We're putting coffee kiosks into stations and offices. I need a six-axis robot arm that stands on the counter, takes a full paper cup from the machine and sets it down at the hatch. It comes with something to hold the cups and a cover for its fixings. We'll need about 1,000 a year. It's a middle-priced product: it has to look good in front of customers, but the kiosk has to earn it back.

The cups have a 90 mm rim, a 62 mm foot and sides 5° off upright, and weigh up to 0.7 kg full. They stand on trays 60 mm above the counter, up to 700 mm from the arm's centre, and some machines face 45° away from the line to the arm. Put cups down within 1 mm. Payload is 2 kg at the tool face, every joint should do 135°/s, and the base must swing a full turn either way. Our controller under the counter gives 48 V, 15 A with 30 A peaks, and a separate 24 V safety line; average use should be 100 W. Steam, splashes and daily wiping mean IP54, with no cables outside. If power goes, the arm must hold its cup up. If it bumps a hand, it must stop. People should see its state at a glance.

Counters are already drilled: four M6 bolts and two 6 mm dowels on a 120 mm circle, with the cable coming up in the middle. Keep everything on the counter inside a 330 mm circle, and the whole thing under 15 kg so one fitter can lift it. The tool face is ISO 9409-1-50-4-M6. We machine, assemble and test in house, and buy from foundries, moulders, sheet-metal, press, rubber and electronics shops and the usual motion-component suppliers.

---

**What a cup at 700 mm asks of the arm**

The hard place is a cup 700 mm out, in a machine that faces 45° off the line to the arm. I put the cup 355 mm in front of the last joint's centre, so that the wrist stays outside the machine. J5 hangs upright, so J4 can keep the cup level. With the cup held and its foot at 60 mm, J4 then stands about 538 mm from J2.

Two links of 269 mm would just reach, but the arm would be straight there and could not draw back smoothly. I choose 280 mm and 270 mm, 550 in all, which leaves the elbow bent to about 156°.

The worst static load is the arm stretched level with 2 kg at the tool face. I estimate 50 Nm at J2, 24 Nm at J3 and 6 Nm at J4.

**Six joints from three sizes**

Motors in the base with belts up the arm would save weight, but belts to the wrist would fill the hollow joints that the cables need. So each joint carries its own motor, gear, brake and board.

One joint size throughout would be simplest. The bought gear, motor and brake weigh 1.34 kg in size 20 and 0.61 kg in size 14. Three large wrists would add 2.2 kg at 0.55 m, or 12 Nm at J2, where only 2 Nm is spare. So J1 and J2 are size 20 (104 mm barrel), J3 is size 17 (94 mm) and J4 to J6 are size 14 (80 mm).

**Gear, motor and brake**

A planetary gear with 3 arcminutes of play at J2 moves a cup 0.9 m away by 0.8 mm, most of the allowance. I use strain wave gears with hollow cams, at 101:1. At 135°/s the motor turns at 2,270 rpm and gives back 33 V at 0.14 Nm/A. A 161:1 gear would need 53 V from a 48 V supply.

| Joint | Load, estimated | Rated / peak | Brake at the joint |
|---|---|---|---|
| J1 | acceleration only | 52 / 107 Nm | 81 Nm |
| J2 | 50 Nm | 52 / 107 Nm | 81 Nm |
| J3 | 24 Nm | 31 / 70 Nm | 40 Nm |
| J4 | 6 Nm | 10 / 36 Nm | 15 Nm |
| J5, J6 | below J4 | 10 / 36 Nm | 15 Nm |

A pin that drops into a six-armed star wheel is a cheap brake. It can let the motor turn 60°, which is 0.6° at the joint and 9 mm at the cup. A spring-applied friction disc holds at once, and slips before the gear sees its peak.

One crossed roller bearing carries each link. In J1 a 107 Nm tipping moment makes a couple of about 1.5 kN across its 70 mm roller circle, which the gear supplier must confirm.

**Housings, tubes and hidden seams**

Every housing is a tee: output at one end, a cap (on J6 the light) at the other, a port at the side. Four castings serve six joints. Milling them from solid would waste most of the metal, and a pressure die cannot hold the sand cores that the inner pockets need. They are gravity die cast in A356 round three sand cores, then bored from three sides. The elbow bend is cast the same way round one core.

The arm tubes are turned from 6061-T6 tube. The upper one is 75 mm across with a 2 mm wall. At 107 Nm its plain section sees 107,000 × 37.5 / 306,000 = 13 MPa.

At each seam a spigot enters a sleeve and is held by 8, 12 or 16 radial M3 screws. A nitrile band or ring stretches over the heads, so the outside wipes clean and the seam is sealed. In the J2 output seam, 107 Nm puts 163 N on each of 16 screws at 41 mm radius.

**Leads through the middle**

Power and bus leads run from board to board, through each port and down a stainless tube in each hollow shaft. The bore is 14 mm in J1 to J3 and 11 mm in the wrists, and the leads twist inside it. The same tube carries the output angle to a 19-bit encoder at the rear. A second absolute encoder on the motor shaft gives the motor full torque before the brake opens.

One drive board design serves all six joints. The 24 V safety line alone feeds the brakes and gate drivers, so when it drops the motors turn off and the brakes close, whatever the processors do. A plate over each board ties the leads down, so that pull stays off the plugs.

**Lifting a soft cup**

A powered gripper needs a drive and a lead, and must squeeze soft paper. A fixed fork needs neither. Its mouth is 69 mm wide at the top and 65 mm below, so it passes the 62 mm foot. Lifted, it meets the cup at 78 mm diameter in a 5° taper, and the cup cannot leave sideways. The bar hangs 36 mm under the wrist's axis, so the fingers are the lowest part and reach a cup's foot on its tray.

The fork is cast in A356 with its bar hollowed from below. It fits a turned adapter on the standard tool face, so another tool can take its place.

**The counter plate and the light**

The turned foot takes the bolts and dowels. A laser-cut ring on the counter holds a moulded cover in two halves, which can go on after the arm stands. Screws would need four new holes in counters that are already drilled, so double-sided tape, 0.2 mm thick and 30 mm wide, holds the ring down. A grey silicone strip hides the cover's screws; a lit one would need a second lead through the counter. An opal ring round the end of J6 shows the arm's state.

**Moulded, stamped and turned pieces**

Caps, cover halves and light parts are moulded, with draft and even walls near 2 to 2.5 mm. Shoulder screws seat on metal, so the plastic is not crushed. The cable retaining plates, 6,000 a year, are stamped flat. Shafts, flanges and brake plates are turned, and ground only where bearings, seals or the cam sit.

**Assembly and service**

Each joint is built and run in on the bench: motor set and brake plate, then gear and output flange, then brake, board and encoder. J2 is joined to J1 on the bench, where a driver reaches all round. The arm then grows from the foot, each finished lead being threaded before its seam closes. Caps and fork go on last. For service a cap uncovers the board and plugs, and a band lifts off to free a seam or to let in a mastering gauge.

**Check against the brief**

- Payload, 2 kg at the tool face: to be tested. The estimate is 50 of 52 Nm at J2, the tightest margin, so that load must be worked out again from weighed pieces before release. The same 2 kg at the cup's centre would exceed the continuous rating at full stretch; a 0.7 kg cup does not.
- Reach, 700 mm at 45°: met, but only just, with about 710 mm when the arm is straight. At 700 mm a held cup can rise only about 30 mm from its tray before the fork must draw back.
- 135°/s: not yet shown under load. The motors give back 33 of 48 V; the drop in windings and leads must be worked out from the motors' resistance and fit in the other 15 V.
- Full turn either way: met, ±360°. The life of the twisting leads is to be tested.
- Cup within 1 mm: to be tested.
- Supply: estimated at 12 A with all motors at rated torque and full speed, and 29 A at peak. The first is within 15 A. The second is too close to 30 A to count as met, as it leaves out the boards and the tool socket: the whole peak must be added up, and the controller must cap it if it is over. The 100 W average is to be measured.
- Mass under 15 kg: 12.2 kg estimated, to be weighed.
- 330 mm circle: met, 294 mm.
- Cups: the sizes fit, with at most 1.5 mm a side at the foot. A full cup's centre of mass lies near the top of the fingers, so fast moves are to be tested. A brake stop at full speed could throw hot coffee at a customer, so the controller carries full cups slower, and each cup takes longer; stop tests with water must give the speed.
- Tool face and the foot's holes: met, with four M6 threads and a 6 mm dowel hole on 50 mm, and four M6 bolt holes and two 6 mm dowel holes on 120 mm. With its ring taped down and its strip unlit, the cover needs no more holes in the counter; four M4 screws and a 24 V lead would.
- IP54: to be tested.
- Holding without power: met on brake torque, at the closest 81 Nm against 50 Nm at J2.
- Stopping at a touch: to be tested. It relies on motor current and the two encoders, as there are no torque sensors. With J1 alone at 135°/s the cup end moves at 2.1 m/s, and other joints can add to that, so within people's reach the controller slows the arm to a speed at which tests show that the force on a hand meets ISO/TS 15066.
- No outside cables: met, as every lead runs inside the arm.
- State light: open. The collar hides the ring from straight ahead of the fork, and from the side only a 2.5 mm rim shows. The ring must stand out past its collar, or views from the hatch must show that this is enough.
- Cost: not costed. Suppliers' prices at 1,000 a year and our own hours must be set against what a kiosk earns.

There are no hard stops. The elbow would strike the counter with J2 at 100° from upright. Stopping at 95° would leave only 24 mm, which could crush a hand, so the controller stops it at 75°, for 280 × (cos 75° − cos 100°) = 121 mm. A cup at 700 mm needs only 57°. With the elbow folded, the fork and the wrist reach the counter well before J2's limit, so the controller also stops them short of it.

The tests have yet to give the two slower speeds, so the model doesn't have them. Nor does it have the limit for the fork and the wrist, which must still let them reach the trays. The arm must not meet your customers until they and both limits are proven.

design.py (build123d, millimetres) builds the pieces and their assembly, and ends with product, the parts list, where each made piece names the folder of its shop programs. Its other words: bodies: what moves as one, the first standing still; joins: how the copies of a body hold; joints: a tree, each at 0 in the pose drawn; couples: gears, screws, belts and cables; cables: drawn only; order: each copy with the way it comes from, and how far; show: about six seconds of the product at work; stands: false if it is held, hung or bolted down; mounted: what a wall, door or bench holds; yearly: how many are made in a year; spec: the ratings, loads, sizes and flows of such a product; drives: what moves each axis; tools: tool points with their payload; unit: two parts of one bought reducer or screw. Part 1 of 3:

FILE: design.py
"""Six-axis service arm of a coffee kiosk, with its cup fork and its counter plate."""
import math
from collections import defaultdict
from dataclasses import dataclass
from functools import cache

from build123d import *


# ---------------------------------------------------------------- links and pose
SHOULDER_HEIGHT = 98  # counter top to J2; the foot stands on the counter, under the plate
UPPER_ARM = 280  # J2 to J3
FOREARM = 270  # J3 to J4
WRIST_OFFSET = 120  # J5 beside J1
BASE_TURN, SHOULDER_LEAN, ELBOW_FOLD, WRIST_LEAN, WRIST_TURN = 90, -2.5, 134, -4, -4
RATIO = 101  # 200 and 202 teeth, flexspline fixed
COUNTER_LIMIT = 75  # J2 from upright; the elbow's cap would meet the counter at 100

# ---------------------------------------------------------------- shop sizes
LEAD_IN = 0.5
PLAY, SEAM_PLAY = 0.02, 0.04  # a side, off a pilot and off a seam's spigot
BEARING_PRESS = 0.006  # a side, on the inner rings; the outer rings have as much play, so that the wave washer preloads both bearings
STOCK = 1.5  # on the machined faces of castings
CORE_PRINT, CORE_DRAFT, CAST_FILLET = 15, 1, 1.6
CORE_SAND, CORE_CORNER = 5, 2  # the two pockets between a port's floor and the barrel end blunt, where their sand is still so thick
M3_CLEAR, M3_SINK, SUNK = 3.4, 7.1, 0.2  # a countersunk head lies SUNK under a round face
SHOULDER_D, SHOULDER_L, SHOULDER_HEAD, SHOULDER_HEAD_H = 4, 2.5, 6, 2.2  # the screws of the plastic covers seat on metal by their shoulders
SCREW_SEAL_T = 0.6  # a rubber washer under a cap screw's head is squeezed to 0.5, and holds the cap on its pillar
SHOULDER_HOLE, SHOULDER_CBORE = SHOULDER_D + 0.4, SHOULDER_HEAD + 0.6

# ---------------------------------------------------------------- seams between the links
BAND = 10
SEAM_GAP = 0.5
SLEEVE_WALL = 3.5  # the sleeve lies under the band
SLEEVE = BAND - SEAM_GAP
SEAM_FLOOR = 4.5
SEAM_SCREW_AT = 4.25
INDEX_SCREW_AT = -3.25
GAUGE_ANGLE, GAUGE_D, GAUGE_LAND = 180, 3, 1.8  # with the band off, a mastering gauge sits in a notch of the housing and a hole of the sleeve
GAUGE_SLOT = 6.5  # a wrist's sleeve stands in front of the notch, so it has an open slot: the gauge goes in from the side and slides up
INDEX_PIN, DOWEL_PRESS = 3, 0.02
BAND_STRETCH, BAND_GROWTH = 1, 0.9  # a band's whole section is drawn as moulded, under size: on its sleeve the bore grows by the first, outside and lip by the second
BAND_BEVEL, BAND_LINE_AT, BAND_LINE = 0.7, 4, 0.25
LIP_ROOT, LIP_PRESS, RING_PRESS = 7.5, 0.5, 1.2  # a band's greased lip and a tube ring's end stand so far into the face that they seal on


@dataclass(frozen=True)
class Seam:
    """A spigot in a sleeve. Its z runs out of the sleeve from the painted edge; the index lies on its +x."""
    r: float
    bore: float
    depth: float
    screws: int
    gauge: str = ""  # a turning seam has a "hole" or a "slot" for the mastering gauge
    gauge_angle: float = GAUGE_ANGLE

    angles = property(lambda s: [360 / s.screws * (k + 0.5) for k in range(s.screws)])
    floor = property(lambda s: BAND - s.depth)
    sleeve_r = property(lambda s: s.r + SLEEVE_WALL)
    deep = property(lambda s: s.floor < INDEX_SCREW_AT)  # deep ones are clocked by a screw, the others by a dowel
    slot_w = property(lambda s: 3.6 if s.deep else 3.1)
    slot_l = property(lambda s: 8 if s.deep else 7.5)
    grip_r = property(lambda s: s.sleeve_r - BAND_STRETCH)


SEAM_20, SEAM_14 = Seam(41, 35, 16.5, 16, "hole"), Seam(32, 26, 11, 8, "slot")
SEAM_17 = Seam(37, 31, 11, 12, "hole", gauge_angle=270)  # J3 is mastered with the elbow folded square
SEAM_UPPER, SEAM_BEND, SEAM_FORE = Seam(35, 30, 16.5, 12), Seam(30.5, 25, 11, 12), Seam(30.5, 25, 16.5, 8)

# ---------------------------------------------------------------- joints
CREASE, CREASE_SIDE, CREASE_FRONT, CREASE_STEP, CREASE_SLOPE = 1.5, 29, 7, 0.9, 22  # the barrel steps down to its output along a saddle line
PORT_BLEND, HOUSING_WALL = 2.5, 3
GEAR_SEAT, BOLT_RING, BEARING_LIP, WAVE, WEB = 8, 7, 1.5, 1, 4
MOTOR_WALL, RIB_W, LEAD_NOTCH_L, LEAD_NOTCH_W, LEAD_NOTCH_H, LEAD_Y = 3, 8, 13, 10, 10, -9
STATOR_LEDGE, COIL_GAP, STATOR_YOKE = 1.5, 1, 3
SEAL_W, SEAL_LIP, SEAL_SHOULDER, SEAL_BOSS_WALL = 4, 0.2, 1, 3
CAM_AT, CAM_SEAT, CAM_SHOULDER, CAM_WALL, HUB_WALL = 1.3, 4, 1, 2.5, 1.3  # the wave generator's rigid cam; its hub holds the tube seal in front of the flexible bearing
HUB_FRONT = CAM_AT - SEAL_W
NOSE_AT, CAM_PILOT, CAM_PLAY, CAM_SCREW_L = 10, 3.5, 0.007, 12  # the cam's pilot is H6 on the shaft's ground g6 nose
FLANGE_PLATE, FLANGE_COLLAR, RECESS, RECESS_GAP, RECESS_WALL = 3.5, 3, 4, 0.7, 2  # the cam's hub turns in a recess of the output flange
HUB_END, TUBE_HUB_WALL = -11, 2.5
PLATE_PILOT, PLATE_LIP, PLATE_WEB = 2, 2.5, 5
BRAKE_H, BRAKE_SCREWS, CAM_SCREWS = 12, (90, 210, 330), (45, 135, 225, 315)
DISC_PLAY = 0.08  # a side, off the shaft's seat and flats, so that the brake disc floats along them
ENCODER_H, ENCODER_GAP = 3, 0.5
PILLAR_R, PILLARS, PILLAR_AF, PILLAR_STUD = 31.5, (60, 180, 300), 5.5, 5
LOWER_PILLAR, TOP_PILLAR, LIGHT_PILLAR, CAP_PILLAR = 18, 8, 20, 55
BOARD_R, BOARD_FLAT, BOARD_BORE, BOARD_T, BOARD_HOLE = 35.5, 27.5, 17, 1.6, 3.2
KEEPER_T, KEEPER_HUB, KEEPER_BORE, KEEPER_ARM = 1.5, 36, 19, 7.5  # the arms end 0.5 short of the corners of J3's cap pillars
READER_R, READER_BORE, READER_BOSS, READER_H = 16.5, 20, 0.7, 4.5  # the output encoder rides on the cable tube, and hangs from the retaining plate by its stator coupling
POST_R, POSTS, POST_D, POST_H, POST_THREAD = 14.5, (60, 240), 4, 8, 6
COUPLING_R, COUPLING_BORE, COUPLING_T, LEAF_W, LEAF_SPAN = 17.5, 19, 0.3, 0.35, 18
READER_TOP = -POST_H - COUPLING_T - READER_BOSS
CLAMP_TOP, CLAMP_H, CLAMP_WALL, CLAMP_NECK, CLAMP_SLIT, CLAMP_TURN = -2.2, 5, 4, 1.2, 0.6, 120  # turned so, a straight driver reaches its screw over the low side of the rim
CLAMP_SCREW, CLAMP_SCREW_L, CLAMP_SCREW_OUT, CLAMP_SEAT = 1.6, 6, 1.8, 2.5  # tightened to 0.15 Nm
CABLE_TUBE_WALL, TUBE_SEAT_WALL, TUBE_PRESS, TUBE_COLLAR, TUBE_COLLAR_T = 0.5, 1, 0.02, 1, 0.8  # the tube's thick end is pressed into the flange, up to its collar
TUBE_CONE, TUBE_CONE_L, TUBE_NOSE = 0.2, 1, 0.15  # a cone with a rounded, polished nose starts inside the seal's lip and opens it
GUARD_GRIP, GUARD_LIP = 2.5, 1.5
TIE_HOLE, TIE_H, TIE_W = 3.2, 5, 2.5  # a push-mount cable tie holds the leads TIE_H over its plate
MOTOR_RING_R, HEAD_AT = 14, 12.5  # the absolute motor encoder's ring; its head lies opposite the port
CAP_WALL, CAP_DRAFT, SCALLOP_EDGE, FACET_BLEND = 2, 1.5, 1, 25
BEAD_OUT, BEAD_UP, BEAD_DOWN, SKIRT_PLAY = 2.1, 4.5, 2, 0.4
GASKET_T, GASKET_SQUEEZE, GASKET_W = 3, 1, 3  # closed-cell EPDM sponge; the cap gaskets have an adhesive back, and are stuck on the machined rims
BEARINGS = {6803: (17, 26, 5), 6804: (20, 32, 7), 6805: (25, 37, 7)}


@dataclass(frozen=True)
class Connector:
    """A plug and its socket; they lie along x, and the plug goes in from +z."""
    name: str
    what: str
    poles: int
    socket: tuple  # length, width, height
    plug: tuple  # length, width, height when mated

    top = property(lambda c: c.plug[2])
    halves = property(lambda c: [c.name.format(half).capitalize() for half in ("socket", "plug")])


def signal_connector(poles, name=None, entry="top"):
    return Connector(name or f"{{}} {poles} pole", f"JST ZE latching plug and socket, {entry} entry, {poles} poles, 2 A a pole", poles, (1.5 * poles + 4.5, 5.8, 7.5), (1.5 * poles + 1.5, 4.2, 9.5))


# each duty has a plug that fits no other socket; those of the harness pass the cable tubes
POWER = Connector("Power {}", "XT30 plug and socket, 2 poles, 15 A, 30 A peak", 2, (10.2, 5.2, 8.5), (10.2, 5.2, 16))
MOTOR = Connector("{} 3 pole", "JST VH latching plug and socket, 3 poles, 10 A a pole", 3, (11.8, 8.5, 9.5), (11.8, 8.5, 16.5))
BRAKE, LAMP, BUS, ENCODER, TOOL = (signal_connector(poles) for poles in (2, 4, 5, 6, 8))
SIDE_BUS = signal_connector(5, "Side {}", "side")
CONNECTORS = (POWER, MOTOR, BRAKE, LAMP, BUS, ENCODER, TOOL, SIDE_BUS)
POWER_PITCH, POWER_HOLE, MOTOR_PITCH, MOTOR_HOLE = 5, 1.8, 3.96, 1.7  # the pins of the XT30 and VH sockets go through the board
PAIR_PITCH = 7.8  # from a power socket to the bus socket in line with it
PORT_LINE, PORT_TIE_AT = Pos(0, 24.5) * Rot(0, 0, -25), 12.3  # the harness runs along x, toward the board's flat
TUBE_LINE, TUBE_SOCKET_R, TUBE_TIE_R = Rot(0, 0, 145), 22, 13.5  # and against x, toward the cable tube
ACROSS = Rot(0, 0, -90)
SOCKETS = {"port power": (POWER, PORT_LINE * Pos(-PAIR_PITCH, 0) * ACROSS), "port bus": (BUS, PORT_LINE * ACROSS),
           "tube power": (POWER, TUBE_LINE * Pos(TUBE_SOCKET_R, 0) * ACROSS), "tube bus": (BUS, TUBE_LINE * Pos(TUBE_SOCKET_R + PAIR_PITCH, 0) * ACROSS),
           "encoder": (ENCODER, Rot(0, 0, 204) * Pos(28, 0) * ACROSS), "motor": (MOTOR, Pos(0, -24)), "brake": (BRAKE, Pos(20, 14) * ACROSS), "light": (LAMP, Pos(21.5, 0) * Rot(0, 0, 90))}
TIES = (PORT_LINE * Pos(PORT_TIE_AT, 0), TUBE_LINE * Pos(TUBE_TIE_R, 0))


@dataclass(frozen=True)
class Joint:
    """One of the three joint sizes. Its z runs from the output face to the cap; the port lies on its +x."""
    size: int
    r: float
    axis_at: float  # output face to the port's axis
    length: float
    rim_at: float
    rim_slope: float
    cap_edge: float
    cap_screws: tuple
    cap_screw_r: float
    scallop: float
    facets: tuple  # heading, distance from the axis, slope
    seam: Seam
    gear_r: float
    gear_l: float
    bolt_r: float
    bolts: int
    spline_r: float
    spline_w: float
    output_r: float
    flex_r: float
    cam_r: float  # the bore and the width of the size's flexible bearing
    cam_w: float
    stator_r: float
    rotor_r: float
    stack: float
    turns: float
    ribs: tuple
    front: int
    rear: int
    cam_screw: float
    tube_d: float
    shaft_seal_d: float
    tube_seal_d: float
    brake_r: float
    upper_pillar: float
    nest: float = 0  # a long stator is set so much nearer to the brake plate, with its windings in the plate's pocket

    room_r = property(lambda j: j.r - HOUSING_WALL)
    relief_r = property(lambda j: j.band_r - HOUSING_WALL)
    band_r = property(lambda j: j.r - CREASE)
    sleeve_r = property(lambda j: j.stator_r + MOTOR_WALL)
    rib_screw_r = property(lambda j: j.stator_r + 6.5)
    plate_r = property(lambda j: j.room_r - 1.5)
    plate_flat = property(lambda j: j.sleeve_r - 0.5)
    brake_screw_r = property(lambda j: j.brake_r - 3)
    nose_r = property(lambda j: BEARINGS[j.front][0] / 2)
    front_r = property(lambda j: BEARINGS[j.front][1] / 2)
    front_seat_r = property(lambda j: j.front_r + BEARING_PRESS)
    boss_r = property(lambda j: j.shaft_seal_d / 2 + SEAL_BOSS_WALL)
    neck_r = property(lambda j: j.nose_r + 1.5)
    coil_room_r = property(lambda j: j.stator_r - STATOR_LEDGE)
    cam_hub_r = property(lambda j: j.tube_seal_d / 2 + HUB_WALL)
    recess_r = property(lambda j: j.cam_hub_r + RECESS_GAP)
    journal_r = property(lambda j: BEARINGS[j.rear][0] / 2)
    rear_r = property(lambda j: BEARINGS[j.rear][1] / 2)
    disc_bore_r = property(lambda j: j.journal_r - 0.25)
    disc_flat = property(lambda j: j.journal_r - 0.8)
    hub_r = property(lambda j: j.disc_bore_r - DISC_PLAY)
    hub_flat = property(lambda j: j.disc_flat - DISC_PLAY)
    shaft_end_r = property(lambda j: j.journal_r - 1)
    shaft_bore_r = property(lambda j: j.tube_d / 2 + 0.5)
    cam_screw_r = property(lambda j: (j.nose_r + j.shaft_bore_r) / 2)
    tube_r = property(lambda j: j.tube_d / 2)
    tube_bore_r = property(lambda j: j.tube_r - CABLE_TUBE_WALL)
    tube_seat_r = property(lambda j: j.tube_bore_r + TUBE_SEAT_WALL)
    clamp_screw = property(lambda j: Pos(j.tube_r + CLAMP_SCREW_OUT, CLAMP_SEAT, CLAMP_TOP - CLAMP_H / 2) * Rot(-90, 0, 0))
    bolt_angles = property(lambda j: [360 / j.bolts * (k + 0.5) for k in range(j.bolts)])
    # stations along the axis
    seal_at = property(lambda j: j.gear_l + BEARING_LIP - SEAL_SHOULDER - SEAL_W)
    front_at = property(lambda j: j.gear_l + BEARING_LIP + WAVE)
    floor = property(lambda j: j.front_at + BEARINGS[j.front][2])
    stack_at = property(lambda j: j.floor + COIL_GAP + j.turns)
    plate_at = property(lambda j: j.stack_at + j.stack + j.turns + COIL_GAP - j.nest)
    sleeve_top = property(lambda j: j.plate_at + PLATE_PILOT)
    brake_at = property(lambda j: j.plate_at + BEARINGS[j.rear][2] + PLATE_LIP)
    hub_at = property(lambda j: j.brake_at + 2.5)
    encoder_at = property(lambda j: j.brake_at + BRAKE_H + ENCODER_GAP)
    board_at = property(lambda j: j.brake_at + LOWER_PILLAR)
    board_top = property(lambda j: j.board_at + BOARD_T)
    keeper_at = property(lambda j: j.board_top + j.upper_pillar)
    keeper_top = property(lambda j: j.keeper_at + KEEPER_T)
    tube_top = property(lambda j: j.keeper_at + GUARD_GRIP)
    arch = property(lambda j: j.keeper_top + TIE_H)
    cap_seat = property(lambda j: j.keeper_top + TOP_PILLAR if j.cap_screw_r == PILLAR_R else j.brake_at + CAP_PILLAR)
    scallop_at = property(lambda j: j.cap_seat + CAP_WALL)
    rim = property(lambda j: Pos(0, 0, j.rim_at) * Rot(0, -j.rim_slope, 0))
    rim_top = property(lambda j: j.rim_at + j.r * math.tan(math.radians(j.rim_slope)))


J20 = Joint(size=20, r=52, axis_at=64, length=133, rim_at=107, rim_slope=12, cap_edge=5, cap_screws=(45, 135, 225, 315), cap_screw_r=44, scallop=4.5, facets=((180, 30, 12),),
            seam=SEAM_20, gear_r=45, gear_l=30, bolt_r=42, bolts=12, spline_r=35, spline_w=7, output_r=31, flex_r=25.5, cam_r=17.8, cam_w=7,
            stator_r=35, rotor_r=22.5, stack=13, turns=5, ribs=(60, 180, 300), front=6805, rear=6804, cam_screw=2.5, tube_d=15, shaft_seal_d=32, tube_seal_d=26, brake_r=25, upper_pillar=20, nest=3)
J17 = Joint(size=17, r=47, axis_at=61, length=126, rim_at=98, rim_slope=15, cap_edge=5, cap_screws=PILLARS, cap_screw_r=39, scallop=4.5, facets=(),
            seam=SEAM_17, gear_r=40, gear_l=27, bolt_r=37, bolts=8, spline_r=30, spline_w=7, output_r=27, flex_r=21.5, cam_r=15.15, cam_w=6,
            stator_r=30, rotor_r=19, stack=8, turns=4.5, ribs=(45, 135, 225, 315), front=6805, rear=6804, cam_screw=2.5, tube_d=15, shaft_seal_d=32, tube_seal_d=26, brake_r=23, upper_pillar=20)
J14 = Joint(size=14, r=40, axis_at=56, length=110, rim_at=89, rim_slope=13, cap_edge=3, cap_screws=PILLARS, cap_screw_r=PILLAR_R, scallop=3.5, facets=((90, 27, 30), (270, 27, 30)),
            seam=SEAM_14, gear_r=35, gear_l=24, bolt_r=32, bolts=8, spline_r=25, spline_w=6, output_r=22, flex_r=18, cam_r=12.55, cam_w=6,
            stator_r=25, rotor_r=16, stack=8, turns=4, ribs=(45, 135, 225, 315), front=6804, rear=6803, cam_screw=2, tube_d=12, shaft_seal_d=26, tube_seal_d=22, brake_r=20, upper_pillar=16)


@dataclass(frozen=True)
class Housing:
    joint: Joint
    port: float  # axis to the port's painted edge
    port_r: float
    seam: Seam

    mouth = property(lambda h: Plane((h.port, 0, h.joint.axis_at), x_dir=(0, 0, 1), z_dir=(1, 0, 0)).location)


SHOULDER_HOUSING, ELBOW_HOUSING = Housing(J20, 60, 51, SEAM_20), Housing(J17, 57, 46, SEAM_UPPER)
FOREARM_HOUSING, WRIST_HOUSING = Housing(J14, 52, 39, SEAM_FORE), Housing(J14, 44, 39, SEAM_14)

# ---------------------------------------------------------------- foot, tubes and elbow
FOOT_H = SHOULDER_HEIGHT - J20.axis_at - BAND
FOOT_R, FOOT_FLANGE_R, FOOT_FLANGE_T, FOOT_ROOM_R = J20.band_r, 68, 10, 46  # the counter plate hides the foot
FOOT_BOLT_R, FOOT_BOLTS, FOOT_CBORE, FOOT_DOWELS, FOOT_DOWEL = 60, (45, 135, 225, 315), 6.5, (0, 180), 6  # four M6 bolts, two dowels
FOOT_SEAL_BORE, FOOT_SEAL_CORD, FOOT_REBATE = 130, 2, (65.2, 1.5)  # an O-ring on the counter, round the bolts and the cable's hole
INLET_AT, INLET_WEB, INLET_THREAD, INLET_PITCH, INLET_L = 10.5, 6, 16, 1.5, 7  # the controller's cable comes up through the counter
UPPER_L = UPPER_ARM - SHOULDER_HOUSING.port - ELBOW_HOUSING.port  # between the painted edges
UPPER_R, UPPER_WALL, UPPER_FLARE_R, UPPER_FLARE_L, UPPER_NECK_R, UPPER_NECK_L = 37.5, 2, 46, 9, 40, 5
ELBOW_REACH, ELBOW_R, ELBOW_END_R, ELBOW_WALL, ELBOW_FULLNESS = 57, 46.5, 40, 3.2, 2.1
ELBOW_DROP = SHOULDER_HOUSING.port + J20.axis_at + BAND - WRIST_OFFSET + J14.axis_at + WRIST_HOUSING.port - J17.axis_at
ELBOW_MOUTH = Plane((ELBOW_REACH, 0, -ELBOW_DROP), x_dir=(0, 0, -1), z_dir=(1, 0, 0)).location
FORE_L = FOREARM - ELBOW_REACH - FOREARM_HOUSING.port
FORE_R, FORE_WALL, FORE_NECK_R, FORE_NECK_L, FORE_FLARE_R, FORE_FLARE_L = 32.5, 2, 35, 4, 37, 7
RING_LAND = 3  # the cylindrical part of a tube's bevelled ring

# ---------------------------------------------------------------- status light on J6
LIGHT_TOP, LIGHT_R, LIGHT_FACE_R, LIGHT_RIM_T = 121, 46, 38, 2.5
LIGHT_SEAT = J14.keeper_top + LIGHT_PILLAR
LIGHT_SPIGOT, LIGHT_SPIGOT_T, LIGHT_PLAY = 3, 1.6, 0.1  # the ring's spigot is glued into the collar
LIGHT_KEY_W, LIGHT_KEY_R = 1.2, 42.8  # a rib in the collar clocks the ring
LIGHT_LUGS, LUG_W, LUG_T, LUG_H = 3, 4, 1.1, 1.5  # three lugs centre and clock the face in the ring
LAMP_R, LAMP_BORE_R, LAMP_H = 40, 35, 2  # it shines up into the foot of the opal ring
LAMP_AT = LIGHT_SEAT - CAP_WALL - LAMP_H

# ---------------------------------------------------------------- tool flange (ISO 9409-1-50-4-M6) and cup fork
TOOL_R, TOOL_SHOULDER, TOOL_FACE, TOOL_FLOOR, TOOL_ROOM_R = 38.5, -22, -28, -16, 29
ISO_BOSS_R, ISO_RECESS_R, ISO_RECESS, ISO_BOLT_R, ISO_BOLTS, ISO_DOWEL = 31.5, 15.75, 6.5, 25, (45, 135, 225, 315), 6
ISO_DOWEL_ANGLE = 180
TOOL_SOCKET_AT, TOOL_SOCKET_ANGLE, TOOL_SOCKET_L, TOOL_SPOT_D, TOOL_SPOT = -9.5, 135, 8, 15, 1
TOOL_SOCKET_THREAD, TOOL_SOCKET_PITCH = 12, 1  # its core hole passes the lead's 8-pole plug
TOOL_BOARD_R, TOOL_BOARD_HOLE, TOOL_BOARD_SCREW_R, TOOL_BOARD_SCREWS, TOOL_PILLAR = 26, 2.7, 20, (90, 270), 3
TOOL_SOCKETS = {"arm": (SIDE_BUS, Pos(4.5, -12.5, SIDE_BUS.socket[1] / 2) * Rot(0, 90, 0) * Rot(0, 0, 90)), "tool": (TOOL, Pos(-13, 0) * Rot(0, 0, 90))}
TOOL_TIE, TOOL_LOOP_X = Pos(10, 0), 21  # the arm's lead is tied on the turning side, and goes on to its plug in a free loop
TOOL_BOARD_AT = TOOL_FLOOR + TOOL_PILLAR
TOOL_BOARD_TOP = TOOL_BOARD_AT + BOARD_T
ADAPTER_R, ADAPTER_T, ADAPTER_SPIGOT, ADAPTER_CBORE = 33.5, 12, 4, 6.5
FORK_SCREWS, FORK_SCREW_AT, M4_CLEAR = (12, 157.5, 202.5, 348), -12, 4.3
FORK_SPOT_D, FORK_SPOT = 8.5, 1.2
FORK_R, FORK_WALL, FORK_BODY, FORK_SLANT, FORK_EDGE = 39, 3.2, 77, 26, 2
BAR_DROP, BAR_T, BAR_W, BAR_EDGE, GUSSET_AT, NECK_BLEND = 36, 12, 31, 2, 80, 6
HOLLOW_AT, HOLLOW_L, HOLLOW_W, HOLLOW_DEPTH = 168, 100, 21, 7.5  # in the arm's underside
CUP_AT, CUP_R, CUP_TAPER, FINGER_H, FINGER_R, FINGER_SHIFT = 267, 39, 5, 20, 43.5, 2.5
FINGER_OPEN, TIP_L, TIP_T, TIP_FLARE = 62, 18, 3, 18  # the tips ramp into the throat, which passes the foot of a cup; lifting seats the cup in the taper

# ---------------------------------------------------------------- counter plate
RING_R, RING_BORE_R, RING_T = 147, 108, 4  # thin double-sided tape, not drawn, holds it to the counter, outside the cover's screws
COVER_R, COVER_BORE_R, COVER_LAND, COVER_H, COVER_EDGE, COVER_WALL, COVER_TURN = 144, 62, 6, 22, 3.5, 2.5, 55
STRIP_R, STRIP_W, STRIP_DEPTH = 108, 10, 5
STRIP_RIB = 0.5  # a rib on each side holds the strip in its channel
PRY_W, PRY_REACH, PRY_DEPTH = 10, 2.5, 3.5  # a notch at each half's end lets a blade under the strip
APRON_R, APRON_GRIP = 67.5, 0.8  # a sponge ring on the foot's flange closes the gap round the arm, under the cover's skirt
COVER_SCREWS = (4, 90, 176)  # they lie under the strip

LOW = (Align.CENTER, Align.CENTER, Align.MIN)
HIGH = (Align.CENTER, Align.CENTER, Align.MAX)


# ================================================================ sketches and features that many pieces share
def tan(degrees):
    return math.tan(math.radians(degrees))


def polar(r, angle, z=0):
    return r * math.cos(math.radians(angle)), r * math.sin(math.radians(angle)), z


def circle_of(r, angles, z=0):
    return [polar(r, a, z) for a in angles]


def radial(r, angles, z):
    """Places on a round face, with z pointing outward."""
    return [Rot(0, 0, a) * Pos(r, 0, z) * Rot(0, 90, 0) for a in angles]


def chamfered(corners):
    """The points of an outline whose corners are (r, z), or (r, z, chamfer)."""
    points = []
    for before, here, after in zip([corners[-1], *corners], corners, [*corners[1:], corners[0]]):
        if len(here) == 3:
            for other in (before, after):
                share = here[2] / math.dist(here[:2], other[:2])
                points.append((here[0] + (other[0] - here[0]) * share, here[1] + (other[1] - here[1]) * share))
        else:
            points.append(here[:2])
    return points


def section(*corners, at=Location()):
    """A half section to revolve. A corner is (r, z), (r, z, chamfer) or (r, z, "R", radius)."""
    with BuildSketch(Plane(at * Plane.XZ.location)) as sketch:
        Polygon(*chamfered(corners), align=None)
        for r, z, _, radius in (c for c in corners if len(c) == 4):
            fillet(sketch.vertices().sort_by_distance((r, z, 0))[0], radius)
    return sketch.sketch


def axis_of(at):
    return Axis(at.position, Plane(at).z_dir)


def ring_section(r0, r1, z0, z1):
    return section((r0, z0), (r1, z0), (r1, z1), (r0, z1))


def bore(places, d, depth, point=False, above=0):
    """Holes down from the places; a blind one ends in the drill's point."""
    with Locations(*places), Locations((0, 0, -depth)):
        Cylinder(d / 2, depth + above, align=LOW, mode=Mode.SUBTRACT)
        if point:
            Cone(0, d / 2, d / 2 / tan(59), align=HIGH, mode=Mode.SUBTRACT)


def cross_bore(places, d, depth, point=False):
    bore(places, d, depth, point, above=0.3)


def countersink(places, clear, sink, depth):
    cross_bore(places, clear, depth)
    with Locations(*places), Locations((0, 0, (clear - sink) / 2)):
        Cone(clear / 2, sink / 2 + 1, (sink - clear) / 2 + 1, align=LOW, mode=Mode.SUBTRACT)


def cut_above(at):
    with Locations(at):
        Box(400, 400, 200, align=LOW, mode=Mode.SUBTRACT)


def sleeve_blank(seam, edge_r, at):
    """The stock that a seam's sleeve is cut from."""
    return section((0, 0), (edge_r, 0), (edge_r - 0.5, STOCK), (seam.sleeve_r + STOCK, STOCK + 0.5, "R", CAST_FILLET), (seam.sleeve_r + STOCK, SLEEVE + STOCK), (0, SLEEVE + STOCK + 1.5), at=at)


def sleeve_core(seam, back, at):
    """The core through a seam's floor, with its print."""
    return section((0, back), (seam.bore, back), (seam.bore, seam.floor + STOCK), (seam.r - STOCK, seam.floor + STOCK + 0.5, "R", CAST_FILLET),
                   (seam.r - STOCK, SLEEVE + CORE_PRINT), (0, SLEEVE + CORE_PRINT), at=at)


def sleeve_outline(seam):
    """From the sleeve's root, over its end, to the corner of its floor."""
    return [(seam.sleeve_r, 0), (seam.sleeve_r, SLEEVE), (seam.r, SLEEVE, LEAD_IN), (seam.r, seam.floor)]


def cut_sleeve(seam, edge_r, at):
    revolve(section((edge_r + 4, 0), *sleeve_outline(seam), (0, seam.floor), (0, 2 * BAND), (edge_r + 4, 2 * BAND), at=at), axis_of(at), mode=Mode.SUBTRACT)
    drill_sleeve(seam, edge_r, at)


def drill_sleeve(seam, edge_r, at):
    countersink([at * p for p in radial(seam.sleeve_r, seam.angles, SEAM_SCREW_AT)], M3_CLEAR, M3_SINK, SLEEVE_WALL + 1)
    if seam.deep:
        cross_bore([at * p for p in radial(edge_r, [0], INDEX_SCREW_AT)], 3, edge_r - seam.r + 1)
    else:
        cross_bore([at * p for p in radial(seam.sleeve_r, [0], SEAM_SCREW_AT)], INDEX_PIN - DOWEL_PRESS, SLEEVE_WALL + 1)
    if seam.gauge == "hole":
        cross_bore([at * p for p in radial(seam.sleeve_r, [seam.gauge_angle], SEAM_SCREW_AT)], GAUGE_D, SLEEVE_WALL + 1)
    if seam.gauge == "slot":
        with Locations(at * Rot(0, 0, seam.gauge_angle) * Pos(seam.r + SLEEVE_WALL / 2, 0, SLEEVE - GAUGE_SLOT)):
            Box(SLEEVE_WALL + 1, GAUGE_D, BAND, align=LOW, mode=Mode.SUBTRACT)


def drill_spigot(seam, at):
    cross_bore([at * p for p in radial(seam.r, seam.angles, SEAM_SCREW_AT)], 3, seam.r - seam.bore + 0.5)
    with Locations(at * Pos((seam.r + seam.bore) / 2, 0, seam.floor)):
        Box(seam.r - seam.bore + 1, seam.slot_w, seam.slot_l, align=LOW, mode=Mode.SUBTRACT)


# ================================================================ cast housings
@cache
def housing_outside(h):
    """The tee as cast, before its core is taken out."""
    j = h.joint
    top = CREASE_SIDE + 2
    with BuildPart() as saddle:
        for z in (0, top):
            with BuildSketch(Plane.XY.offset(z)):
                Ellipse(*(j.r + (z - line) * tan(CREASE_SLOPE) for line in (CREASE_FRONT, CREASE_SIDE)))
        loft(ruled=True)
    with BuildPart() as shaving:
        revolve(section((j.band_r, 0), (j.r + 0.5, 0), (j.r + 0.5, top), (j.r - CREASE_STEP, top)), Axis.Z)
        add(saddle.part, mode=Mode.SUBTRACT)
    with BuildPart() as tee:
        Cylinder(j.r, j.length, align=LOW, rotation=(0, 0, 180))
        with Locations(h.mouth):
            Cylinder(h.port_r, h.port, align=HIGH)
        fillet(tee.edges().filter_by(GeomType.BSPLINE), PORT_BLEND)
        add(shaving.part, mode=Mode.SUBTRACT)
        for draft in (1, -1):
            cut_above(Pos(0, 0, STOCK + 1) * j.rim * Rot(draft, 0, 0))
        revolve(section((0, 0), (j.band_r, 0), (j.band_r - 0.3, -STOCK), (0, -2 * STOCK)), Axis.Z)
        revolve(sleeve_blank(h.seam, h.port_r, h.mouth), axis_of(h.mouth))
    return tee.part


@cache
def gear_core(j):
    """The sand core of the gear room and of the pocket in the web. Its neck butts against the motor core."""
    seat_at, face, pocket = j.gear_l - GEAR_SEAT, j.gear_l - STOCK, j.floor - WEB
    outer, inner, neck = race(j)[0] - 1, j.front_r + HOUSING_WALL + 0.5, j.neck_r - STOCK
    with BuildPart() as core:
        revolve(section((0, -CORE_PRINT), (j.relief_r, -CORE_PRINT), (j.relief_r, seat_at - 4), (j.gear_r - STOCK, seat_at), (j.gear_r - STOCK, face, "R", CAST_FILLET), (outer, face),
                        (outer - 0.4, pocket, "R", CAST_FILLET), (inner, pocket, "R", CAST_FILLET), (j.boss_r + STOCK, j.seal_at - STOCK), (neck, j.seal_at - STOCK), (neck, j.floor + STOCK),
                        (0, j.floor + STOCK)), Axis.Z)
    return core.part


@cache
def motor_core(j):
    """The sand core of the motor room and of the cable ways round it. It leaves its box along the axis."""
    ring_top, sleeve_top, top = j.gear_l + BOLT_RING, j.sleeve_top + STOCK, j.rim_top + CORE_PRINT
    with BuildPart() as pockets:
        with BuildSketch(Plane.XY.offset(sleeve_top)) as between_ribs:
            Circle(j.room_r)
            Circle(j.sleeve_r, mode=Mode.SUBTRACT)
            for angle in j.ribs:
                Rectangle(j.r, RIB_W, rotation=angle, align=(Align.MIN, Align.CENTER), mode=Mode.SUBTRACT)
            fillet(between_ribs.vertices(), CAST_FILLET + 1)
        extrude(amount=ring_top - sleeve_top, taper=CORE_DRAFT)
        fillet(pockets.edges().group_by(Axis.Z)[0], CAST_FILLET)
    with BuildPart() as core:
        revolve(section((0, j.floor + STOCK), (j.coil_room_r - STOCK, j.floor + STOCK, "R", CAST_FILLET), (j.stator_r - STOCK, sleeve_top), (j.room_r, sleeve_top), (j.room_r, top), (0, top)), Axis.Z)
        add(pockets.part)
        with Locations((j.stator_r, LEAD_Y, j.sleeve_top - LEAD_NOTCH_H)):
            Box(LEAD_NOTCH_L, LEAD_NOTCH_W, 2 * LEAD_NOTCH_H, align=LOW)
    return core.part


@cache
def port_core(h):
    """The sand core of the port. Its hollow end butts against the motor core."""
    j, ring_top = h.joint, h.joint.gear_l + BOLT_RING + 1
    ring_r, floor_at = j.r - 0.7, h.port + h.seam.floor - SEAM_FLOOR
    with BuildPart() as core:
        with BuildSketch(Plane(h.mouth).offset(floor_at - h.port)) as pockets:
            Circle(h.port_r - HOUSING_WALL)
            for barrel_r, start, end in ((ring_r, -h.seam.bore / 3, -h.port_r), (j.room_r, h.seam.bore / 3, h.port_r)):
                root = math.sqrt(barrel_r ** 2 - (floor_at - CORE_SAND) ** 2)
                tip = root + abs(end - start) * tan(CORE_DRAFT)
                Polygon((start, -root), (end, -tip), (end, tip), (start, root), align=None, mode=Mode.SUBTRACT)
            fillet(pockets.vertices(), CORE_CORNER)
        extrude(amount=8 - floor_at)
        fillet(core.edges().group_by(Axis.X)[-1], CAST_FILLET)
        revolve(sleeve_core(h.seam, 8 - h.port, h.mouth), axis_of(h.mouth))
        revolve(section((0, 0), (ring_r, 0), (ring_r, ring_top), (j.room_r - 2.5, ring_top), (j.room_r - 2.5, j.length), (0, j.length)), Axis.Z, mode=Mode.SUBTRACT)
        add(motor_core(j), mode=Mode.SUBTRACT)
    return core.part


def gauge_notch(j):
    return polar(j.band_r - GAUGE_LAND - GAUGE_D / 2, GAUGE_ANGLE)


@cache
def make_housing(h):
    j = h.joint
    seal_r, seal_end = j.shaft_seal_d / 2, j.seal_at + SEAL_W
    with BuildPart() as housing:
        add(housing_outside(h))
        for core in (gear_core(j), motor_core(j), port_core(h)):
            add(core, mode=Mode.SUBTRACT)
        cut_above(j.rim)
        # output face, gear seat, seal boss, bearing seat, floor under the windings and stator seat
        revolve(section((0, -10), (j.r, -10), (j.r, 0), (j.gear_r, 0), (j.gear_r, j.gear_l), (j.boss_r, j.gear_l), (j.boss_r, j.seal_at), (seal_r, j.seal_at, LEAD_IN), (seal_r, seal_end),
                        (j.neck_r, seal_end), (j.neck_r, j.front_at - WAVE), (j.front_seat_r, j.front_at - WAVE), (j.front_seat_r, j.floor, LEAD_IN), (j.coil_room_r, j.floor),
                        (j.coil_room_r, j.stack_at), (j.stator_r + PLAY, j.stack_at), (j.stator_r + PLAY, j.sleeve_top, LEAD_IN), (j.room_r - 0.5, j.sleeve_top),
                        (j.room_r - 0.5, j.sleeve_top + 2 * STOCK), (0, j.sleeve_top + 2 * STOCK)), Axis.Z, mode=Mode.SUBTRACT)
        bore([Pos(p) * Rot(180, 0, 0) for p in circle_of(j.bolt_r, j.bolt_angles, j.gear_l)], 3, BOLT_RING + 2)
        bore([Pos(gauge_notch(j)) * Rot(180, 0, 0)], GAUGE_D, GAUGE_D)
        bore(circle_of(j.rib_screw_r, j.ribs, j.sleeve_top), 3, 10, point=True)
        cut_sleeve(h.seam, h.port_r, h.mouth)
    return housing.part


def elbow_loft(wall):
    """Circles between the throat and the back of the bend; both ends carry their stock."""
    circles, reach, drop = [], ELBOW_REACH + STOCK, ELBOW_DROP + STOCK
    for k in range(13):
        turn = math.radians(90 * k / 12)
        c, s = abs(math.cos(turn)), math.sin(turn)
        full = (c ** ELBOW_FULLNESS + s ** ELBOW_FULLNESS) ** (-1 / ELBOW_FULLNESS)
        back = Vector(reach - (reach + ELBOW_R) * c * full, 0, STOCK - (drop + ELBOW_END_R) * s * full)
        throat = Vector(reach - (reach - ELBOW_R) * c, 0, STOCK - (drop - ELBOW_END_R) * s)
        across = throat - back
        with BuildSketch(Plane((back + throat) / 2, x_dir=across, z_dir=across.cross(Vector(0, 1, 0)))) as sketch:
            Circle(across.length / 2 - wall)
        circles.append(sketch.sketch)
    return circles


@cache
def elbow_outside():
    with BuildPart() as bend:
        loft(elbow_loft(0))
        for seam, edge_r, at in ((SEAM_17, ELBOW_R, Location()), (SEAM_BEND, ELBOW_END_R, ELBOW_MOUTH)):
            revolve(section((edge_r - 4, STOCK - 0.05), (edge_r + 1, STOCK - 0.45), (edge_r + 1, 2 * STOCK), (edge_r - 4, 2 * STOCK), at=at), axis_of(at), mode=Mode.SUBTRACT)
            revolve(sleeve_blank(seam, edge_r - 2, at), axis_of(at))
    return bend.part


@cache
def elbow_core():
    with BuildPart() as core:
        loft(elbow_loft(ELBOW_WALL))
        for seam, at in ((SEAM_17, Location()), (SEAM_BEND, ELBOW_MOUTH)):
            cut_above(at * Pos(0, 0, seam.floor - SEAM_FLOOR))
        for seam, at in ((SEAM_17, Location()), (SEAM_BEND, ELBOW_MOUTH)):
            revolve(sleeve_core(seam, seam.floor - SEAM_FLOOR - 2, at), axis_of(at))
    return core.part


@cache
def make_elbow():
    with BuildPart() as elbow:
        add(elbow_outside())
        add(elbow_core(), mode=Mode.SUBTRACT)
        cut_sleeve(SEAM_17, ELBOW_R, Location())
        cut_sleeve(SEAM_BEND, ELBOW_END_R, ELBOW_MOUTH)
    return elbow.part


# ================================================================ turned pieces
FOOT_MOUTH = Pos(0, 0, FOOT_H)


def foot_outline():
    """From the socket's hole, over the mounting face, up the outside and into the sleeve."""
    sleeve, web_top = [(r, FOOT_H + z, *rest) for r, z, *rest in sleeve_outline(SEAM_20)], INLET_AT + INLET_WEB
    return [(INLET_THREAD / 2, INLET_AT), (FOOT_ROOM_R, INLET_AT), (FOOT_ROOM_R, 0, LEAD_IN), (FOOT_REBATE[0], 0), FOOT_REBATE, (FOOT_FLANGE_R, FOOT_REBATE[1]), (FOOT_FLANGE_R, FOOT_FLANGE_T, LEAD_IN),
            (FOOT_R, FOOT_FLANGE_T, "R", 0.5), (FOOT_R, FOOT_H), *sleeve, (SEAM_20.bore, FOOT_H + SEAM_20.floor), (SEAM_20.bore, web_top), (INLET_THREAD / 2, web_top)]


@cache
def make_foot():
    with BuildPart() as foot:
        revolve(section(*foot_outline()), Axis.Z)
        bolts = circle_of(FOOT_BOLT_R, FOOT_BOLTS, FOOT_FLANGE_T)
        bore(bolts, 6.6, FOOT_FLANGE_T)
        bore(bolts, 11, FOOT_CBORE)
        bore(circle_of(FOOT_BOLT_R, FOOT_DOWELS, FOOT_FLANGE_T), FOOT_DOWEL, FOOT_FLANGE_T)
        drill_sleeve(SEAM_20, FOOT_R, FOOT_MOUTH)
    return foot.part


@dataclass(frozen=True)
class Tube:
    """An arm tube. Its z runs from the painted edge of the first seam to that of the second."""
    length: float
    r: float
    wall: float
    seams: tuple
    flares: tuple  # radius and length at each end

    ends = property(lambda t: (Location(), Pos(0, 0, t.length) * Rot(180, 0, 0)))


UPPER_TUBE = Tube(UPPER_L, UPPER_R, UPPER_WALL, (SEAM_20, SEAM_UPPER), ((UPPER_FLARE_R, UPPER_FLARE_L), (UPPER_NECK_R, UPPER_NECK_L)))
FORE_TUBE = Tube(FORE_L, FORE_R, FORE_WALL, (SEAM_BEND, SEAM_FORE), ((FORE_NECK_R, FORE_NECK_L), (FORE_FLARE_R, FORE_FLARE_L)))
FLARE_LAND, FLARE_BLEND = 1, 8
TUBE_STEP = BAND + 4  # where the bore widens behind a spigot


def tube_end(t, k):
    """Outside and inside of one end, in its seam's coordinates, both from the end face inward."""
    seam, (flare_r, flare_l), bore_r = t.seams[k], t.flares[k], t.r - t.wall
    outside = [(seam.r - SEAM_PLAY, seam.floor, LEAD_IN), (seam.r - SEAM_PLAY, BAND), (flare_r, BAND), (flare_r, BAND + FLARE_LAND), (t.r, BAND + FLARE_LAND + flare_l, "R", FLARE_BLEND)]
    if bore_r - seam.bore < 1:
        return outside, [(bore_r, seam.floor, LEAD_IN)]
    return outside, [(seam.bore, seam.floor, LEAD_IN), (seam.bore, TUBE_STEP), (bore_r, TUBE_STEP)]


@cache
def make_tube(t):
    (out0, in0), (out1, in1) = tube_end(t, 0), tube_end(t, 1)
    far = lambda corners: [(r, t.length - z, *rest) for r, z, *rest in corners]
    with BuildPart() as tube:
        revolve(section(*out0, *far(out1[::-1]), *far(in1), *in0[::-1]), Axis.Z)
        for seam, at in zip(t.seams, t.ends):
            drill_spigot(seam, at)
    return tube.part


def flange_outline(j):
    """From the hub's end through the tube's seat and the recess, over the gear side and the spigot, into the dish and round the hub."""
    collar_r, seam, hub_r, boss_r, boss_end = j.spline_r + 2.5, j.seam, j.tube_seat_r + TUBE_HUB_WALL, j.recess_r + RECESS_WALL, -RECESS - RECESS_WALL
    return [(j.tube_seat_r, HUB_END), (j.tube_seat_r, -RECESS, 0.3), (j.recess_r, -RECESS), (j.recess_r, 0, 0.3), (j.spline_r + PLAY, 0),
            (j.spline_r + PLAY, FLANGE_COLLAR, LEAD_IN), (collar_r, FLANGE_COLLAR), (collar_r, 0), (seam.r - SEAM_PLAY, 0, LEAD_IN), (seam.r - SEAM_PLAY, -seam.depth, LEAD_IN),
            (seam.bore, -seam.depth, LEAD_IN), (seam.bore, -FLANGE_PLATE), (boss_r, -FLANGE_PLATE), (boss_r, boss_end), (hub_r, boss_end), (hub_r, HUB_END)]


@cache
def make_output_flange(j):
    with BuildPart() as flange:
        revolve(section(*flange_outline(j)), Axis.Z)
        bore(circle_of(j.output_r, j.bolt_angles), M3_CLEAR, FLANGE_PLATE)
        drill_spigot(j.seam, Pos(0, 0, -BAND))
    return flange.part


TUBE_END = HUB_END - GUARD_GRIP


def cable_tube_outline(j, grind=0):
    """Stub for the lower guard, press seat, collar, barrel and leading cone; grind is the stock on seat, barrel and cone."""
    r, seat_r, collar_r, collar_top = j.tube_r - PLAY, j.tube_seat_r + TUBE_PRESS + grind, j.tube_seat_r + TUBE_COLLAR, TUBE_COLLAR_T - RECESS
    return [(j.tube_bore_r, TUBE_END), (r, TUBE_END, 0.2), (r, HUB_END), (seat_r, HUB_END + TUBE_CONE_L), (seat_r, -RECESS), (collar_r, -RECESS), (collar_r, collar_top), (r + grind, collar_top),
            (r + grind, j.tube_top - TUBE_CONE_L), (j.tube_r - TUBE_CONE + grind, j.tube_top, "R", TUBE_NOSE), (j.tube_bore_r, j.tube_top)]


@cache
def make_cable_tube(j):
    """It brings the output's angle to the encoder, and the tube seal runs on it. Seat, barrel and cone are ground in one holding, so it runs true within 0.05."""
    with BuildPart() as tube:
        revolve(section(*cable_tube_outline(j)), Axis.Z)
    return tube.part


CAM_SCREW_DEPTH = 8


def shaft_outline(j, grind=0):
    """Nose, front journal, collar, magnet seat, rear journal, brake seat and encoder seat; grind is the stock on nose and journals."""
    end, collar_r, magnet_end, journal_end = j.encoder_at + ENCODER_H, j.nose_r + 1.5, j.stack_at + j.stack + 0.5, j.brake_at - PLATE_LIP + 0.5
    nose_r, front_r, journal_r = j.nose_r - CAM_PLAY + grind, j.nose_r + BEARING_PRESS + grind, j.journal_r + BEARING_PRESS + grind
    return [(j.shaft_bore_r, NOSE_AT), (nose_r, NOSE_AT, 0.4 + grind), (nose_r, j.front_at - 1), (front_r, j.front_at), (front_r, j.floor), (collar_r, j.floor), (collar_r, j.stack_at), (j.nose_r - PLAY, j.stack_at),
            (j.nose_r - PLAY, magnet_end), (j.journal_r + 1, magnet_end + 1.5), (j.journal_r + 1, j.plate_at), (journal_r, j.plate_at), (journal_r, journal_end),
            (j.hub_r, journal_end + 1), (j.hub_r, j.encoder_at), (j.shaft_end_r - PLAY, j.encoder_at), (j.shaft_end_r - PLAY, end, 0.3), (j.shaft_bore_r, end)]


@cache
def make_motor_shaft(j):
    with BuildPart() as shaft:
        revolve(section(*shaft_outline(j)), Axis.Z)
        with Locations((j.hub_flat + 2, 0, j.hub_at), (-j.hub_flat - 2, 0, j.hub_at)):
            Box(4, 20, BRAKE_H, align=LOW, mode=Mode.SUBTRACT)
        bore([Pos(p) * Rot(180, 0, 0) for p in circle_of(j.cam_screw_r, CAM_SCREWS, NOSE_AT)], j.cam_screw, CAM_SCREW_DEPTH, point=True)
    return shaft.part


def plate_outline(j):
    lip, seat_r = j.brake_at - PLATE_LIP, j.rear_r + BEARING_PRESS
    return [(j.rear_r - 2, lip), (seat_r, lip), (seat_r, j.plate_at, LEAD_IN), (j.stator_r - PLAY, j.plate_at, LEAD_IN), (j.stator_r - PLAY, j.sleeve_top),
            (j.plate_r, j.sleeve_top, LEAD_IN), (j.plate_r, j.brake_at, LEAD_IN), (j.rear_r - 2, j.brake_at)]


def plate_pocket(j):
    """Between the bearing's hub and the pilot."""
    return j.rear_r + 3.5, j.coil_room_r if j.nest else j.stator_r - 2.5


def plate_pillar_holes(j):
    return sorted({*circle_of(PILLAR_R, PILLARS, j.brake_at), *circle_of(j.cap_screw_r, j.cap_screws, j.brake_at)})


@cache
def make_brake_plate(j):
    thick = j.brake_at - j.plate_at
    with BuildPart() as plate:
        revolve(section(*plate_outline(j)), Axis.Z)
        revolve(ring_section(*plate_pocket(j), j.plate_at, j.brake_at - PLATE_WEB), Axis.Z, mode=Mode.SUBTRACT)
        with Locations((j.plate_flat + 10, 0, j.plate_at)):
            Box(20, 2 * j.r, thick, align=LOW, mode=Mode.SUBTRACT)
        if j.nest:  # the motor's lead leaves the pocket by a slot over the housing's notch
            with Locations((j.stator_r, LEAD_Y, j.plate_at)):
                Box(LEAD_NOTCH_L, LEAD_NOTCH_W, thick - PLATE_WEB, align=LOW, mode=Mode.SUBTRACT)
        bore(circle_of(j.rib_screw_r, j.ribs, j.brake_at), M3_CLEAR, thick)
        bore(plate_pillar_holes(j), 3, thick)
        bore(circle_of(j.brake_screw_r, BRAKE_SCREWS, j.brake_at), 2.5, thick)
    return plate.part


def tool_flange_outline():
    return [(0, TOOL_FACE + ISO_RECESS), (ISO_RECESS_R, TOOL_FACE + ISO_RECESS), (ISO_RECESS_R, TOOL_FACE, LEAD_IN), (ISO_BOSS_R, TOOL_FACE, LEAD_IN), (ISO_BOSS_R, TOOL_SHOULDER),
            (TOOL_R, TOOL_SHOULDER, 1), (TOOL_R, 0), *sleeve_outline(SEAM_14), (TOOL_ROOM_R, SEAM_14.floor), (TOOL_ROOM_R, TOOL_FLOOR), (0, TOOL_FLOOR)]


ISO_THREAD_DEPTH, ISO_DOWEL_DEPTH, TOOL_BOARD_DEPTH = 9.6, 7, 7
TOOL_SOCKET_SIDE = radial(TOOL_R, [TOOL_SOCKET_ANGLE], TOOL_SOCKET_AT)[0]

@cache
def make_tool_flange():
    from_face = lambda angles: [Pos(p) * Rot(180, 0, 0) for p in circle_of(ISO_BOLT_R, angles, TOOL_FACE)]
    with BuildPart() as flange:
        revolve(section(*tool_flange_outline()), Axis.Z)
        bore(from_face(ISO_BOLTS), 6, ISO_THREAD_DEPTH, point=True)
        bore(from_face([ISO_DOWEL_ANGLE]), ISO_DOWEL, ISO_DOWEL_DEPTH, point=True)
        bore(circle_of(TOOL_BOARD_SCREW_R, TOOL_BOARD_SCREWS, TOOL_FLOOR), 2.5, TOOL_BOARD_DEPTH, point=True)
        cross_bore([TOOL_SOCKET_SIDE], TOOL_SPOT_D, TOOL_SPOT)
        cross_bore([TOOL_SOCKET_SIDE], TOOL_SOCKET_THREAD, TOOL_R - TOOL_ROOM_R + 1)
        drill_sleeve(SEAM_14, TOOL_R, Location())
    return flange.part


def adapter_outline():
    return [(10, ADAPTER_SPIGOT), (ISO_RECESS_R - PLAY, ADAPTER_SPIGOT, LEAD_IN), (ISO_RECESS_R - PLAY, 0), (ADAPTER_R - SEAM_PLAY, 0, LEAD_IN), (ADAPTER_R - SEAM_PLAY, -ADAPTER_T, LEAD_IN), (10, -ADAPTER_T)]


ADAPTER_SCREW_DEPTH = 10.5


@cache
def make_tool_adapter():
    with BuildPart() as adapter:
        revolve(section(*adapter_outline()), Axis.Z)
        bore(circle_of(ISO_BOLT_R, ISO_BOLTS), 6.6, ADAPTER_T)
        bore(circle_of(ISO_BOLT_R, ISO_BOLTS, ADAPTER_CBORE - ADAPTER_T), 11, ADAPTER_CBORE)
        bore(circle_of(ISO_BOLT_R, [ISO_DOWEL_ANGLE]), ISO_DOWEL - DOWEL_PRESS, ADAPTER_T)
        cross_bore(radial(ADAPTER_R, FORK_SCREWS, -ADAPTER_T / 2), 4, ADAPTER_SCREW_DEPTH, point=True)
    return adapter.part


# ================================================================ cup fork; its z runs up, its x away from the flange
FORK_MOUTH = Rot(0, -90, 0)  # z toward the flange, x up
FORK_SEAT = TOOL_SHOULDER - TOOL_FACE + ADAPTER_T
FORK_FRONT = Plane((FORK_BODY, 0, FORK_R), x_dir=(0, 1, 0), z_dir=(1, 0, tan(FORK_SLANT))).location
FORK_HOLES = [FORK_MOUTH * p for p in radial(FORK_R, FORK_SCREWS, FORK_SCREW_AT)]
FORK_DRAFT = 2


THROAT = CUP_AT + polar(CUP_R, FINGER_OPEN)[0]


def tip_corners(side, drop):
    """A finger's tip so far under its top edge: inside at the throat, inside and outside at its end, outside at the throat. It leans with the cup."""
    lean = drop * tan(CUP_TAPER)
    inside, outside = (math.sqrt((r - lean) ** 2 - (THROAT - centre) ** 2) for r, centre in ((CUP_R, CUP_AT), (FINGER_R, CUP_AT - FINGER_SHIFT)))
    reach = TIP_L - drop * tan(FORK_DRAFT)
    end = inside + reach * tan(TIP_FLARE)
    return [(x, side * y) for x, y in ((THROAT, inside), (THROAT + reach, end), (THROAT + reach, end + TIP_T), (THROAT, outside))]


@cache
def fork_outside():
    bar_top, half = -BAR_DROP, BAR_W / 2
    with BuildPart() as fingers:
        with Locations((CUP_AT - FINGER_SHIFT, 0, bar_top)):
            Cone(FINGER_R - FINGER_H * tan(CUP_TAPER), FINGER_R, FINGER_H, align=HIGH)
        with Locations((THROAT, 0, bar_top)):
            Box(CUP_R, 3 * CUP_R, 3 * FINGER_H, align=(Align.MIN, Align.CENTER, Align.CENTER), mode=Mode.SUBTRACT)
    gusset, side_of = Plane((GUSSET_AT, 0, bar_top), x_dir=(0, 1, 0), z_dir=(-1, 0, -1)).location, lambda side, rise: (side * (half + rise * tan(FORK_DRAFT)), bar_top + rise)
    with BuildPart() as neck:
        with BuildSketch(Plane.YZ) as blend:
            Polygon(side_of(-1, -BAR_T), side_of(1, -BAR_T), side_of(1, BAR_T), side_of(-1, BAR_T), align=None)
            fillet(blend.vertices().group_by(Axis.Y)[0], BAR_EDGE)
            Circle(FORK_R - 0.05)
            fillet(blend.vertices().filter_by(lambda v: abs(v.Y - bar_top) < 2), NECK_BLEND)
        extrude(amount=2 * FORK_BODY)
        cut_above(gusset)
        cut_above(FORK_FRONT * Pos(0, 0, -FORK_EDGE / 2))
        cut_above(Pos(0, 0, bar_top + 4))
    with BuildPart() as arm:
        with BuildSketch(Plane.YZ.offset(GUSSET_AT + 2 * BAR_T)) as bar:
            Polygon(side_of(-1, -BAR_T), side_of(1, -BAR_T), side_of(1, 0), side_of(-1, 0), align=None)
            fillet(bar.vertices(), BAR_EDGE)
        extrude(amount=CUP_AT - CUP_R + 5 - GUSSET_AT - 2 * BAR_T)
        with BuildSketch(Plane.XY.offset(bar_top - BAR_T)), Locations((HOLLOW_AT, 0)):
            SlotOverall(HOLLOW_L, HOLLOW_W)
        extrude(amount=HOLLOW_DEPTH, taper=2 * FORK_DRAFT, mode=Mode.SUBTRACT)
        fillet(arm.faces().filter_by(Plane.XY).sort_by(Axis.Z)[-2].edges(), CAST_FILLET)
    with BuildPart() as fork:
        with Locations(FORK_MOUTH):
            Cylinder(FORK_R, 2 * FORK_BODY, align=HIGH)
        revolve(section((0, 0), (FORK_R, 0), (FORK_R - 0.3, STOCK), (0, 2 * STOCK), at=FORK_MOUTH), Axis.X)
        cut_above(FORK_FRONT)
        fillet(fork.edges().filter_by(GeomType.ELLIPSE), FORK_EDGE)
        add(neck.part)
        add(arm.part)
        add(fingers.part)
        with Locations((CUP_AT, 0, bar_top)):
            Cone(CUP_R - FINGER_H * tan(CUP_TAPER), CUP_R, FINGER_H, align=HIGH, mode=Mode.SUBTRACT)
        for side in (1, -1):
            for drop in (0, FINGER_H):
                with BuildSketch(Plane.XY.offset(bar_top - drop)):
                    Polygon(*tip_corners(side, drop)[::side], align=None)
            loft(ruled=True)
    return fork.part


@cache
def fork_core():
    with BuildPart() as core:
        revolve(section((0, CORE_PRINT + 10), (ADAPTER_R - STOCK, CORE_PRINT + 10), (ADAPTER_R - STOCK, STOCK - FORK_SEAT), (ADAPTER_R - 4, STOCK - FORK_SEAT), (ADAPTER_R - 4, -FORK_SEAT - 3),
                        (FORK_R - FORK_WALL, -FORK_SEAT - 8), (FORK_R - FORK_WALL, -2 * FORK_BODY), (0, -2 * FORK_BODY), at=FORK_MOUTH), Axis.X)
        cut_above(FORK_FRONT * Pos(0, 0, -FORK_WALL))
    return core.part


@cache
def make_cup_fork():
    with BuildPart() as fork:
        add(fork_outside())
        add(fork_core(), mode=Mode.SUBTRACT)
        revolve(section((0, 10), (FORK_R + 1, 10), (FORK_R + 1, -2), (FORK_R - 1, 0), (ADAPTER_R, 0, LEAD_IN), (ADAPTER_R, -FORK_SEAT), (0, -FORK_SEAT), at=FORK_MOUTH), Axis.X, mode=Mode.SUBTRACT)
        cross_bore(FORK_HOLES, FORK_SPOT_D, FORK_SPOT)
        cross_bore(FORK_HOLES, M4_CLEAR, FORK_R - ADAPTER_R + 1)
    return fork.part


# ================================================================ moulded covers
def scallop_sketch(j, angle, z, r):
    with BuildSketch(Plane(Rot(0, 0, angle) * Pos(j.cap_screw_r, 0, z))) as sketch:
        Circle(r)
        Rectangle(15, 2 * r, align=(Align.MIN, Align.CENTER))
    return sketch.sketch


def facet_planes(j, wall):
    return [Rot(0, 0, heading) * Pos(distance, 0, j.length) * Rot(0, slope, 0) * Pos(0, 0, -wall) for heading, distance, slope in j.facets]


def cap_dome(j, wall):
    """The drafted dome of a cap, or with wall, the room in it."""
    low = 2 * j.rim_at - j.rim_top - 10
    top_r = j.r - (j.length - low - 10) * tan(CAP_DRAFT) - 0.3
    with BuildPart() as dome:
        revolve(section((0, low), (j.r - wall, low), (top_r - wall, j.length - wall), (0, j.length - wall)), Axis.Z)
        if j is J20:  # its one facet is gentle, and the rounded edge runs on round it
            cut_above(*facet_planes(j, wall))
            fillet(dome.edges().filter_by(Axis.Y), FACET_BLEND - wall)
        fillet(dome.faces().filter_by(GeomType.CONE)[0].edges().filter_by(lambda edge: edge.bounding_box().min.Z > j.rim_at), j.cap_edge - wall)
        if j is J14:
            for facet in facet_planes(j, wall):
                cut_above(facet)
        for angle in j.cap_screws:
            extrude(scallop_sketch(j, angle, j.scallop_at - wall, j.scallop + wall), 10, taper=-3, mode=Mode.SUBTRACT)
            flare_at = j.length - wall - SCALLOP_EDGE
            extrude(scallop_sketch(j, angle, flare_at, j.scallop + wall + 0.1), 2 * SCALLOP_EDGE, taper=-40, mode=Mode.SUBTRACT)
    return dome.part


def skirt_room(j):
    """The rebate that takes the housing's rim and the gasket."""
    with BuildPart() as room:
        with Locations((0, 0, j.rim_at)):
            Cone(j.r + SKIRT_PLAY + 0.6, j.r + SKIRT_PLAY - 0.2, 60)
        cut_above(j.rim * Pos(0, 0, GASKET_T - GASKET_SQUEEZE))
    return room.part


def cap_parting(j):
    return j.rim * Pos(0, 0, -BEAD_DOWN)
